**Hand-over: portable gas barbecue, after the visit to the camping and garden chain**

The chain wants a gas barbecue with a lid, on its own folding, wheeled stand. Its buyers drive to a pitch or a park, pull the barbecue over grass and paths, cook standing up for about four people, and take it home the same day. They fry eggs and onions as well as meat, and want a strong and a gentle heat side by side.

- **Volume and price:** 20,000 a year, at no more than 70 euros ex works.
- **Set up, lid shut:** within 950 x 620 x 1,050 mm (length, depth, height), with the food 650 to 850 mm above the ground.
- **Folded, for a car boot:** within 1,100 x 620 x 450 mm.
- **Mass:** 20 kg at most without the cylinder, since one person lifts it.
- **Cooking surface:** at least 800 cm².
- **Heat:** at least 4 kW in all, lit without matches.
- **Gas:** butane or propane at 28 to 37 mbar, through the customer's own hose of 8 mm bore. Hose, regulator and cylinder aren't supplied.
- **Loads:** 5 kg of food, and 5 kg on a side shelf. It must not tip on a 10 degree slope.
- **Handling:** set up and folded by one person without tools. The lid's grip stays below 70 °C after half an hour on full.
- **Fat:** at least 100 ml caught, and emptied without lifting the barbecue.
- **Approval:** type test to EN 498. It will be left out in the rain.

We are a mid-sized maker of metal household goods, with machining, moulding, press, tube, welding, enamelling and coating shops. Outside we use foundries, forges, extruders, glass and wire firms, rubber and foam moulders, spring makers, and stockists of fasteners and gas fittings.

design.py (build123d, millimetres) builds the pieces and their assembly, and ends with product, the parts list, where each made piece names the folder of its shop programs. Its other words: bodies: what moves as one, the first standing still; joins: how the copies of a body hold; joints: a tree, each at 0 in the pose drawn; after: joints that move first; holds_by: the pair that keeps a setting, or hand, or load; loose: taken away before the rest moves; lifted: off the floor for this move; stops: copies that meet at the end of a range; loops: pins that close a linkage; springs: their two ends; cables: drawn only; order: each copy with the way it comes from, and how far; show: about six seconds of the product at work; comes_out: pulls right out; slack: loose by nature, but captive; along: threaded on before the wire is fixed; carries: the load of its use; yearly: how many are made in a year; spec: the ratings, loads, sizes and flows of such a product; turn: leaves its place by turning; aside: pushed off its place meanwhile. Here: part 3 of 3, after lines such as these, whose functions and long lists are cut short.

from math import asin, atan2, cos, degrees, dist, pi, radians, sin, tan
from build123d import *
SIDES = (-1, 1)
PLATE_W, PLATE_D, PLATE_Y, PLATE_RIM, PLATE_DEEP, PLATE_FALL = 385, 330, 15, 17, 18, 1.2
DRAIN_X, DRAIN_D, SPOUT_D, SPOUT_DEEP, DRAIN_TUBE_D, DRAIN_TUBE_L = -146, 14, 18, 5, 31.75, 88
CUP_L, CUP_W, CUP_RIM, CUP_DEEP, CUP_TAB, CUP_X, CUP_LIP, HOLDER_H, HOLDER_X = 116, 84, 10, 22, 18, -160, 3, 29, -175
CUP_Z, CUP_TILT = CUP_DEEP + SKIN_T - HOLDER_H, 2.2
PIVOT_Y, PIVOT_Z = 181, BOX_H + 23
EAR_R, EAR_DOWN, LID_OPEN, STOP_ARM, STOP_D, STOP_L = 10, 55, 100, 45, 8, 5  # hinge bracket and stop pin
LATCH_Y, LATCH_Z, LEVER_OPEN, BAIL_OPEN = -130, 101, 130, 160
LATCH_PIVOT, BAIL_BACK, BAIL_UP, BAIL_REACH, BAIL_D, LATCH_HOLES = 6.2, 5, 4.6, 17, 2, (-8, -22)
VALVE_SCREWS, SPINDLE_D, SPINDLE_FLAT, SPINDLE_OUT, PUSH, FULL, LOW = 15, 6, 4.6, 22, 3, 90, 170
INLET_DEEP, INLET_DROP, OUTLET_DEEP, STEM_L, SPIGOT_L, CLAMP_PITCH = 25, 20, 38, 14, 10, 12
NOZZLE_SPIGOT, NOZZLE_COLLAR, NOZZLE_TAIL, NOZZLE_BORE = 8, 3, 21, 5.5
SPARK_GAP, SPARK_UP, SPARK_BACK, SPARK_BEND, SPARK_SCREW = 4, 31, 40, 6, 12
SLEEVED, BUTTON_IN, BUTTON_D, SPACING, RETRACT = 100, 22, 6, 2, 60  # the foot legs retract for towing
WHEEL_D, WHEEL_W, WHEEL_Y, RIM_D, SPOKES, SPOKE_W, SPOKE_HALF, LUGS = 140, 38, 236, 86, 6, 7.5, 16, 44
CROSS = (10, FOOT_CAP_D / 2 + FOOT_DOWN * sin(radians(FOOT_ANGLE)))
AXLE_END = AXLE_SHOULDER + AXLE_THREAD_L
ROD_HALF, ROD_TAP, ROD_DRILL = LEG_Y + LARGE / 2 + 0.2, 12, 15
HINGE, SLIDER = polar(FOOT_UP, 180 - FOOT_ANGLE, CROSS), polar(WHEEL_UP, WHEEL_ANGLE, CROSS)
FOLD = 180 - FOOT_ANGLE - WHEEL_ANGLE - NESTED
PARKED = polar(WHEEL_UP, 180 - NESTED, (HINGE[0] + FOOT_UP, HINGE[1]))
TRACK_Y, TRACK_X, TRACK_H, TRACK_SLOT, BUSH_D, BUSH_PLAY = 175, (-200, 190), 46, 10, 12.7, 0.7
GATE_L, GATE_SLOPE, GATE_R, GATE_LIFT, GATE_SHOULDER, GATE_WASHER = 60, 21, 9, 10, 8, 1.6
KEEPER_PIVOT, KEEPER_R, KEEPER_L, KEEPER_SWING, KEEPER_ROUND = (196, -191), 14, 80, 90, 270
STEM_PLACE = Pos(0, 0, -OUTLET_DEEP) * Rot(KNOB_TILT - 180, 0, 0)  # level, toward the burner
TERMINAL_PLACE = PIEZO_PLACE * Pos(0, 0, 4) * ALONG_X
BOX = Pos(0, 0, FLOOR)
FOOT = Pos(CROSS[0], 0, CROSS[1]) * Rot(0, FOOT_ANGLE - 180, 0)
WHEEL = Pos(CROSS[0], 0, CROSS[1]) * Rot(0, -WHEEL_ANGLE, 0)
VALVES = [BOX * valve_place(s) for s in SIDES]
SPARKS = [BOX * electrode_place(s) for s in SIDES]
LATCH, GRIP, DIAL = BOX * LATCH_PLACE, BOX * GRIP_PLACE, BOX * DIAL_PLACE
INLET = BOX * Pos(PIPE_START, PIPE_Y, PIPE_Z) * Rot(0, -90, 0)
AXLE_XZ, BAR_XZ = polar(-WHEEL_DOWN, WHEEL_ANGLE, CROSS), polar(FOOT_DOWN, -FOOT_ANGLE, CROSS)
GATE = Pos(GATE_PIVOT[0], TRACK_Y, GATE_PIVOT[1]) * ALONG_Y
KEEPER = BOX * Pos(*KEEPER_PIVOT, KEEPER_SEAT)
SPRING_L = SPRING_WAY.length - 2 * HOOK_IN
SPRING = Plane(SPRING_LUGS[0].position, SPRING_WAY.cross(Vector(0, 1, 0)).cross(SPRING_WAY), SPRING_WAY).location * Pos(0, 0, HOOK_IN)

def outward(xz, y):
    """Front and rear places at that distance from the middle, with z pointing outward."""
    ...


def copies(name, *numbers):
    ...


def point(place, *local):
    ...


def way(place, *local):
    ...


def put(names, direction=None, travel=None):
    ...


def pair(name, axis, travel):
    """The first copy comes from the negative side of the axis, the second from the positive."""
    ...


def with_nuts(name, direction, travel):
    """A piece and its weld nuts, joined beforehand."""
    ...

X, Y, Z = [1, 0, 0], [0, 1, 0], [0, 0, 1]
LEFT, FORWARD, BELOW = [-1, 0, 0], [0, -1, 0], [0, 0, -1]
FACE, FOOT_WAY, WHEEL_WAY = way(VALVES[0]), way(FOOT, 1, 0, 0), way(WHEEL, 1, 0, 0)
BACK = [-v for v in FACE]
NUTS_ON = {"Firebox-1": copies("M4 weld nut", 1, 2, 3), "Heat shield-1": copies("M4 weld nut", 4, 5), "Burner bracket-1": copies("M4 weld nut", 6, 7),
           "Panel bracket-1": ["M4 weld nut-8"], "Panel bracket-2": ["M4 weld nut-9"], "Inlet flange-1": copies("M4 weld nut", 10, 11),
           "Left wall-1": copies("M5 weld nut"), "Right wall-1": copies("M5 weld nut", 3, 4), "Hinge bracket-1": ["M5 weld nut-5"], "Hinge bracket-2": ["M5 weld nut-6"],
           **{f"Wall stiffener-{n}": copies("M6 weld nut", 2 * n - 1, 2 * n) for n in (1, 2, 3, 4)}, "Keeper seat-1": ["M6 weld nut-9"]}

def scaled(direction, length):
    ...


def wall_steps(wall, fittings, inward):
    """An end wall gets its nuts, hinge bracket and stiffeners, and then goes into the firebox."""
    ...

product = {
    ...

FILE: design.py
    "joins": [
        # Spot welds on the sheet, projection welds on the nuts, MIG seams on the tubes, TIG on shelf pan, drain tube, keeper seat, backing plates and plate handles
        *[[name, "Firebox-1", "weld"] for name in ("Left wall-1", "Right wall-1", "Burner bracket-1", "Cup holder-1", "Heat shield-1", "Drain tube-1", *copies("Panel bracket"))],
        *[[f"Wall stiffener-{n}", "Left wall-1" if n < 3 else "Right wall-1", "weld"] for n in (1, 2, 3, 4)],
        *[[name, "Cooking plate-1", "weld"] for name in copies("Plate handle")],
        ["Lid stop-1", "Left lid end-1", "weld"], ["Lid stop-2", "Right lid end-1", "weld"],
        ["Spring lug-1", "Lower wheel leg-2", "weld"], ["Spring lug-2", "Upper foot leg-2", "weld"],
        ["Hinge bracket-1", "Left wall-1", "weld"], ["Hinge bracket-2", "Right wall-1", "weld"],
        *[[f"{side} panel cap-1", "Control panel-1", "weld"] for side in ("Left", "Right")],
        *[[name, "Lid-1", "weld"] for name in ("Left lid end-1", "Right lid end-1", "Lid stiffener-1")],
        *[[nut, sheet, "weld"] for sheet, nuts in NUTS_ON.items() for nut in nuts],
        *[[name, "Base frame-1", "weld"] for name in ("Front track-1", "Rear track-1", "Keeper seat-1", *copies("Backing plate"))],
        ["Backing plate-1", "Front track-1", "weld"], ["Backing plate-2", "Rear track-1", "weld"],
        *[[name, "Tow handle-1", "weld"] for name in copies("Rail flange")],
        *[[name, "Shelf rail-1", "weld"] for name in (*copies("Rail flange", 3, 4), "Shelf pan-1")],
        *[[leg, bar, "weld"] for name, bar in (("Upper foot leg", "Brace-1"), ("Lower foot leg", "Foot bar-1"), ("Lower wheel leg", "Axle tube-1")) for leg in copies(name)],
        *[[name, "Manifold-1", "solder"] for name in ("Nozzle-1", "Manifold plug-1", "Inlet flange-1")],  # silver-brazed by torch
        *[["Cooking plate-1", f"{side} wall-1", "rests"] for side in ("Left", "Right")],
        *[join for n in (1, 2) for join in (
            [f"Knob-{n}", f"Valve spindle-{n}", "press"], [f"Knob ring-{n}", f"Knob-{n}", "clamp"], [f"Foot cap-{n}", "Foot bar-1", "press"],
            [f"Electrode bracket-{n}", f"Electrode-{n}", "crimp"], [f"Electrode wire-{n}", f"Electrode-{n}", "press"],  # the wire is cemented in
            ["Lid handle-1", f"Handle insert-{n}", "overmould"], [f"Tyre-{n}", f"Wheel hub-{n}", "overmould"],
            [f"Foot leg button-{n}", f"Lower foot leg-{n}", "snap"], [f"Foot leg button-{n}", f"Upper foot leg-{n}", "snap"],
            [f"Wheel leg button-{n}", f"Upper wheel leg-{n}", "snap"], [f"Wheel leg button-{n}", f"Lower wheel leg-{n}", "snap"])],
    ],
    "joints": [
        {"name": "latch", "type": "hinge", "on": "frame", "moves": "latch lever", "at": point(LATCH, 0, 0, LATCH_PIVOT), "axis": way(LATCH, 0, 1, 0), "range": [0, LEVER_OPEN]},
        # The bail swings freely once the lever has let it off the hook, and rides on the catch until then
        {"name": "bail", "type": "hinge", "on": "latch lever", "moves": "latch bail", "at": point(LATCH, -BAIL_BACK, 0, BAIL_UP), "axis": way(LATCH, 0, -1, 0), "range": [0, BAIL_OPEN], "slack": True},
        {"name": "lid", "type": "hinge", "on": "frame", "moves": "lid", "at": point(BOX, 0, PIVOT_Y, PIVOT_Z), "axis": LEFT, "range": [0, LID_OPEN], "after": {"latch": LEVER_OPEN, "bail": BAIL_OPEN}, "holds_by": "hand"},
        # The valve's return spring, lock at off, stops and igniter are inside it
        *[joint for n, place in enumerate(VALVES, 1) for joint in (
            {"name": f"valve {n}", "type": "hinge", "on": "frame", "moves": f"plug {n}", "at": point(place), "axis": FACE, "range": [0, LOW], "after": {f"push {n}": PUSH}},
            {"name": f"push {n}", "type": "slide", "on": f"plug {n}", "moves": f"knob {n}", "at": point(place), "axis": BACK, "range": [0, PUSH]})],
        # The cup is tipped up by its grip, then drawn out over the base frame's sill
        {"name": "cup", "type": "turn-slide", "on": "frame", "moves": "cup", "at": point(BOX, CUP_X + CUP_L / 2, PLATE_Y, CUP_Z), "axis": way(Rot(0, CUP_TILT, 0), *LEFT), "about": Y,
         "range": {"turn": [0, CUP_TILT], "slide": [0, CUP_L]}, "after": {"cup.turn": CUP_TILT}, "comes_out": True},
        {"name": "nozzle cap", "type": "slide", "on": "frame", "moves": "nozzle cap", "at": point(INLET), "axis": LEFT, "range": [0, 20], "loose": True},
        {"name": "gate", "type": "hinge", "on": "frame", "moves": "gate", "at": point(GATE), "axis": FORWARD, "range": [0, GATE_LIFT], "holds_by": "hand"},
        {"name": "keeper", "type": "hinge", "on": "frame", "moves": "keeper", "at": point(KEEPER), "axis": BELOW, "range": [0, KEEPER_ROUND],
         "holds_by": ["Disc spring-1", "Leg keeper-1"]},
        # The rollers in their tracks drive and limit this hinge; it doesn't turn all round
        {"name": "swing", "type": "hinge", "on": "frame", "moves": "foot legs", "at": [HINGE[0], 0, HINGE[1]], "axis": FORWARD, "lifted": True},
        # The spring swings the legs nearly open, and the weight drives them under the gate; a hand folds them, and the keeper holds them
        {"name": "fold", "type": "hinge", "on": "foot legs", "moves": "wheel legs", "at": [CROSS[0], 0, CROSS[1]], "axis": FORWARD, "range": [0, FOLD],
         "after": {"gate": GATE_LIFT, "keeper": KEEPER_SWING}, "lifted": True, "holds_by": "hand"},
        *[{"name": f"wheel {n}", "type": "hinge", "on": "wheel legs", "moves": f"wheel {n}", "at": point(place), "axis": Y} for n, place in enumerate(outward(AXLE_XZ, WHEEL_Y), 1)],
    ],
    "loops": [{"type": "slot", "between": ["frame", "wheel legs"], "at": point(outward(SLIDER, TRACK_Y)[0]), "axis": Y,
               "along": list(Vector(PARKED[0] - SLIDER[0], 0, PARKED[1] - SLIDER[1]).normalized())}],
    "stops": [
        {"joint": "lid", "at": 0, "between": ["Lid-1", "Control panel-1"]},
        {"joint": "lid", "at": LID_OPEN, "between": ["Lid stop-2", "Hinge bracket-2"]},
        {"joint": "cup.slide", "at": 0, "between": ["Grease cup-1", "Cup holder-1"]},
        {"joint": "gate", "at": 0, "between": ["Gate-1", "Rear track-1"]},
        {"joint": "gate", "at": GATE_LIFT, "between": ["Gate-1", "Base frame-1"]},
        {"joint": "keeper", "at": 0, "between": ["Leg keeper-1", "Base frame-1"]},
        {"joint": "keeper", "at": KEEPER_ROUND, "between": ["Leg keeper-1", "Upper wheel leg-1"]},
        *[{"joint": "fold", "at": at, "between": ["Roller-1", "Front track-1"]} for at in (0, FOLD)],
    ],
    "springs": [{"copy": "Stand spring-1", "from": ["wheel legs", point(SPRING)], "to": ["foot legs", point(SPRING, 0, 0, SPRING_L)]}],
    # Silicone ignition leads; the spark returns through burner, firebox, panel and valve
    "cables": [{"d": 2.5, "finish": "white rubber", "through": [["frame", point(valve * TERMINAL_PLACE, 0, 0, 10), X], ["frame", point(valve, 55, 10, -20), BELOW],
                                                                ["frame", point(valve, 26, 15, -22), LEFT], ["frame", point(spark, 0, 0, -SPARK_BACK - 9), way(spark)]]} for valve, spark in zip(VALVES, SPARKS)],
    "order": [
        put("Firebox-1"), put(NUTS_ON["Firebox-1"], BELOW, 10), put("Drain tube-1", BELOW, DRAIN_TUBE_L + 5),
        *[step for name in copies("Panel bracket") for step in (with_nuts(name, Z, 10), put(f"@{name} with nuts", FORWARD, 20))],
        *wall_steps("Left wall-1", ["Hinge bracket-1", *copies("Wall stiffener")], X),
        *wall_steps("Right wall-1", ["Hinge bracket-2", *copies("Wall stiffener", 3, 4)], LEFT),
        with_nuts("Heat shield-1", FORWARD, 10), {"put": ["@Heat shield-1 with nuts"], "path": [[0, 30, 0], [0, 0, 120]]},
        with_nuts("Burner bracket-1", BELOW, 25), {"put": ["@Burner bracket-1 with nuts"], "path": [[0, -50, 0], [0, 0, 90]]},
        put("Cup holder-1", BELOW, 40),
        *[{"put": [f"Electrode-{n}", f"Electrode wire-{n}", f"Electrode bracket-{n}"], "path": [[0, 70, 0], [0, 0, 70]]} for n in (1, 2)],
        {"put": copies("Firebox screw", 3, 4), "path": [[0, 50, 0], [0, 0, 70]]},
        put(copies("Burner"), FORWARD, 400),
        put(copies("Firebox screw"), Z, 70),
        put(["Latch base-1", "Latch lever-1", "Latch bail-1"], X, 20),
        put(copies("Latch rivet"), LEFT, 15),
        with_nuts("Keeper seat-1", Z, 10),
        *[{"group": f"{side} track fitted", "steps": [put(f"{side} track-1"), put(f"Backing plate-{n}", inward, 10)]} for n, side, inward in ((1, "Front", Y), (2, "Rear", FORWARD))],
        {"group": "base", "steps": [
            put("Base frame-1"), put("@Front track fitted", BELOW, 60), put("@Rear track fitted", BELOW, 60), put("@Keeper seat-1 with nuts", BELOW, 20),
            *[put(name, BELOW, 70) for name in (*copies("Gate washer"), "Gate-1", "Gate nut washer-1", "Gate nut-1")], put("Gate screw-1", FORWARD, 25)]},
        put("@base", BELOW, 40),
        put(copies("Pan screw", 1, 2, 3, 4), BELOW, 70),
        with_nuts("Inlet flange-1", X, 10),
        {"group": "gas", "steps": [
            put("Manifold-1"), put("@Inlet flange-1 with nuts", LEFT, 15), put("Nozzle-1", LEFT, 15), put("Manifold plug-1", X, 10),
            put(copies("Saddle seal"), way(VALVES[0], 0, 1, 0), 10),
            *[put([f"Valve body-{n}", f"Valve plug-{n}", f"Valve spindle-{n}"], way(VALVES[0], 0, 1, 0), 25) for n in (1, 2)],
            put(copies("Valve clamp"), way(VALVES[0], 0, -1, 0), 10),
            put(copies("Valve screw", 1, 2, 3, 4), way(VALVES[0], 0, -1, 0), 15),
            put(copies("Jet"), Y, 10)]},
        *[{"group": f"knob {n}", "steps": [put(f"Knob-{n}"), put(f"Knob ring-{n}", BACK, 15)]} for n in (1, 2)],
        {"group": "console", "steps": [
            put("Control panel-1"), put("Left panel cap-1", LEFT, 25), put("Right panel cap-1", X, 25),
            {"put": ["@gas"], "path": [scaled(BACK, SPINDLE_OUT + 1), [44, 0, 0], [0, 120, 0]]},
            put(copies("Bezel"), FACE, 30), put(copies("Bezel washer", 1, 2, 3, 4), FACE, 25),
            put(copies("Valve screw", 5, 6, 7, 8), FACE, 25), put(copies("Valve screw", 9, 10), LEFT, 15), put("@knob 1", FACE, 25), put("@knob 2", FACE, 25)]},
        put("@console", FORWARD, 70),
        put(copies("Firebox screw", 5, 6, 7), Z, 15), put(copies("Firebox screw", 8, 9), BELOW, 15),
        {"group": "foot", "steps": [
            put("Foot bar-1"), put(copies("Lower foot leg"), FOOT_WAY, 20), *pair("Foot cap", Y, 25), put(copies("Foot leg button"), FOOT_WAY, 70)]},
        {"group": "wheel frame", "steps": [put("Axle tube-1"), *pair("Lower wheel leg", Y, 20), put("Spring lug-1", way(WHEEL), 10)]},
        {"group": "front top", "steps": [put("Upper wheel leg-1"), put("Wheel leg button-1", scaled(WHEEL_WAY, -1), 70)]},
        {"group": "rear top", "steps": [put("Upper wheel leg-2"), put("Wheel leg button-2", scaled(WHEEL_WAY, -1), 70)]},
        {"group": "stand", "steps": [
            put("Brace-1"), *pair("Upper foot leg", Y, 20), put("Spring lug-2", Y, 10), put("@foot", scaled(FOOT_WAY, -1), SLEEVED + 10),
            *pair("Pivot washer", Y, 10), put("@wheel frame", scaled(WHEEL_WAY, -1), 220),
            put("Pivot rod-1", Y, 2 * ROD_HALF + 5), *pair("Pivot screw", Y, 15),
            put("@front top", WHEEL_WAY, SLEEVED + 10), put("@rear top", WHEEL_WAY, SLEEVED + 10)]},
        put("@stand", BELOW, 70),
        *pair("Hinge spacer", FORWARD, 60), *pair("Hinge washer", FORWARD, 10), put(copies("Hinge nut"), BELOW, 40), *pair("Hinge bolt", FORWARD, 75),
        put(copies("Roller spacer"), BELOW, 30),
        *[{"put": [f"Roller-{n}"], "path": [[0, -s * 60, 0], [0, 0, -80], [150, 0, 0]]} for n, s in enumerate(SIDES, 1)],
        put(copies("Roller clip"), BELOW, 30),
        put("Stand spring-1", way(FOOT), 30),
        put("Leg keeper-1", X, 50), put("Disc spring-1", BELOW, 10), put("Keeper screw-1", BELOW, 20),
        put("Axle-1", Y, 2 * AXLE_END), *pair("Wheel spacer", Y, 100),
        *[{"group": f"wheel {n}", "steps": [put(f"Wheel hub-{n}"), put(f"Tyre-{n}", Y, 45)]} for n in (1, 2)],  # the tyre is foamed on
        put("@wheel 1", FORWARD, 50), put("@wheel 2", Y, 50), *pair("Wheel washer", Y, 25), *pair("Wheel nut", Y, 25),
        {"group": "tow", "steps": [put("Tow handle-1"), put(copies("Rail flange"), X, 10)]},
        {"group": "shelf", "steps": [put("Shelf rail-1"), put(copies("Rail flange", 3, 4), LEFT, 10), put("Shelf pan-1", BELOW, 30)]},
        put("@tow", LEFT, 20), put(copies("Flange screw", 1, 2, 3, 4), LEFT, 15),
        put("@shelf", X, 30), put(copies("Flange screw", 5, 6, 7, 8), X, 15),
        {"group": "plate", "steps": [put("Cooking plate-1"), put(copies("Plate handle"), Z, 10)]},
        put("@plate", Z, 100), {"put": ["Grease cup-1"], "path": [[0, 0, CUP_LIP + 0.5], [-CUP_L, 0, 0]]}, put("Nozzle cap-1", LEFT, 20),
        {"group": "handle", "steps": [put("Lid handle-1"), put(copies("Handle insert"), way(GRIP, 0, 0, -1), 15)]},  # the inserts are moulded in
        *[{"group": f"lid end {n}", "steps": [put(end), put(f"Lid stop-{n}", inward, 10)]} for n, end, inward in ((1, "Left lid end-1", X), (2, "Right lid end-1", LEFT))],
        {"group": "lid", "steps": [
            put("Lid-1"), put("Lid stiffener-1", way(GRIP, 0, 0, -1), 20), put("@lid end 1", LEFT, 20), put("@lid end 2", X, 20),
            put(copies("Handle insulator"), way(GRIP), 15), put("@handle", way(GRIP), 15), put(copies("Handle screw"), way(GRIP, 0, 0, -1), 15),
            put(["Thermometer-1", "Thermometer dial-1", "Thermometer hand-1", "Thermometer glass-1"], way(DIAL), 50), put("Thermometer nut-1", way(DIAL, 0, 0, -1), 45),
            put("Latch catch-1", X, 10), put(copies("Catch screw"), X, 10), put(copies("Catch nut"), LEFT, 10)]},
        {**put("@lid", Z, 90), "aside": {"Latch bail-1": [12, 0, 0]}}, *pair("Lid screw", X, 15),  # the bail is swung aside, not pushed
    ],
    "show": [
        {"move": {"latch": LEVER_OPEN, "bail": BAIL_OPEN}, "seconds": 0.6},
        {"move": {"lid": LID_OPEN}, "seconds": 1.2},
        {"move": {"push 1": PUSH, "push 2": PUSH}, "seconds": 0.3},
        {"move": {"valve 1": FULL, "valve 2": LOW}, "seconds": 0.8},
        {"move": {"valve 1": 0, "valve 2": 0}, "seconds": 0.5},
        {"move": {"push 1": 0, "push 2": 0, "lid": 0}, "seconds": 1},
        {"move": {"latch": 0, "bail": 0, "gate": GATE_LIFT, "keeper": KEEPER_SWING}, "seconds": 0.5},
        {"move": {"fold": FOLD}, "seconds": 1.4},
        {"move": {"gate": 0, "keeper": 0}, "seconds": 0.4},
    ],
    "carries": [{"on": ["Cooking plate-1"], "newtons": 50}, {"on": ["Shelf pan-1"], "newtons": 50}],
    "spec": {
        "size": [880, 500, 960],
        "hot": {"Burner-1": 450, "Burner-2": 450},  # along the ports; gas and air keep the mouths cool
        "flows": [{"of": "propane", "bar": 0.037, "in": point(INLET, 0, 0, NOZZLE_TAIL), "out": point(place * STEM_PLACE, 0, 0, STEM_L + SPIGOT_L - 1),
                   "open": {f"push {n}": PUSH, f"valve {n}": FULL}, "shut": {f"valve {n}": 0}, "bore": 0.7} for n, place in enumerate(VALVES, 1)],
    },
}
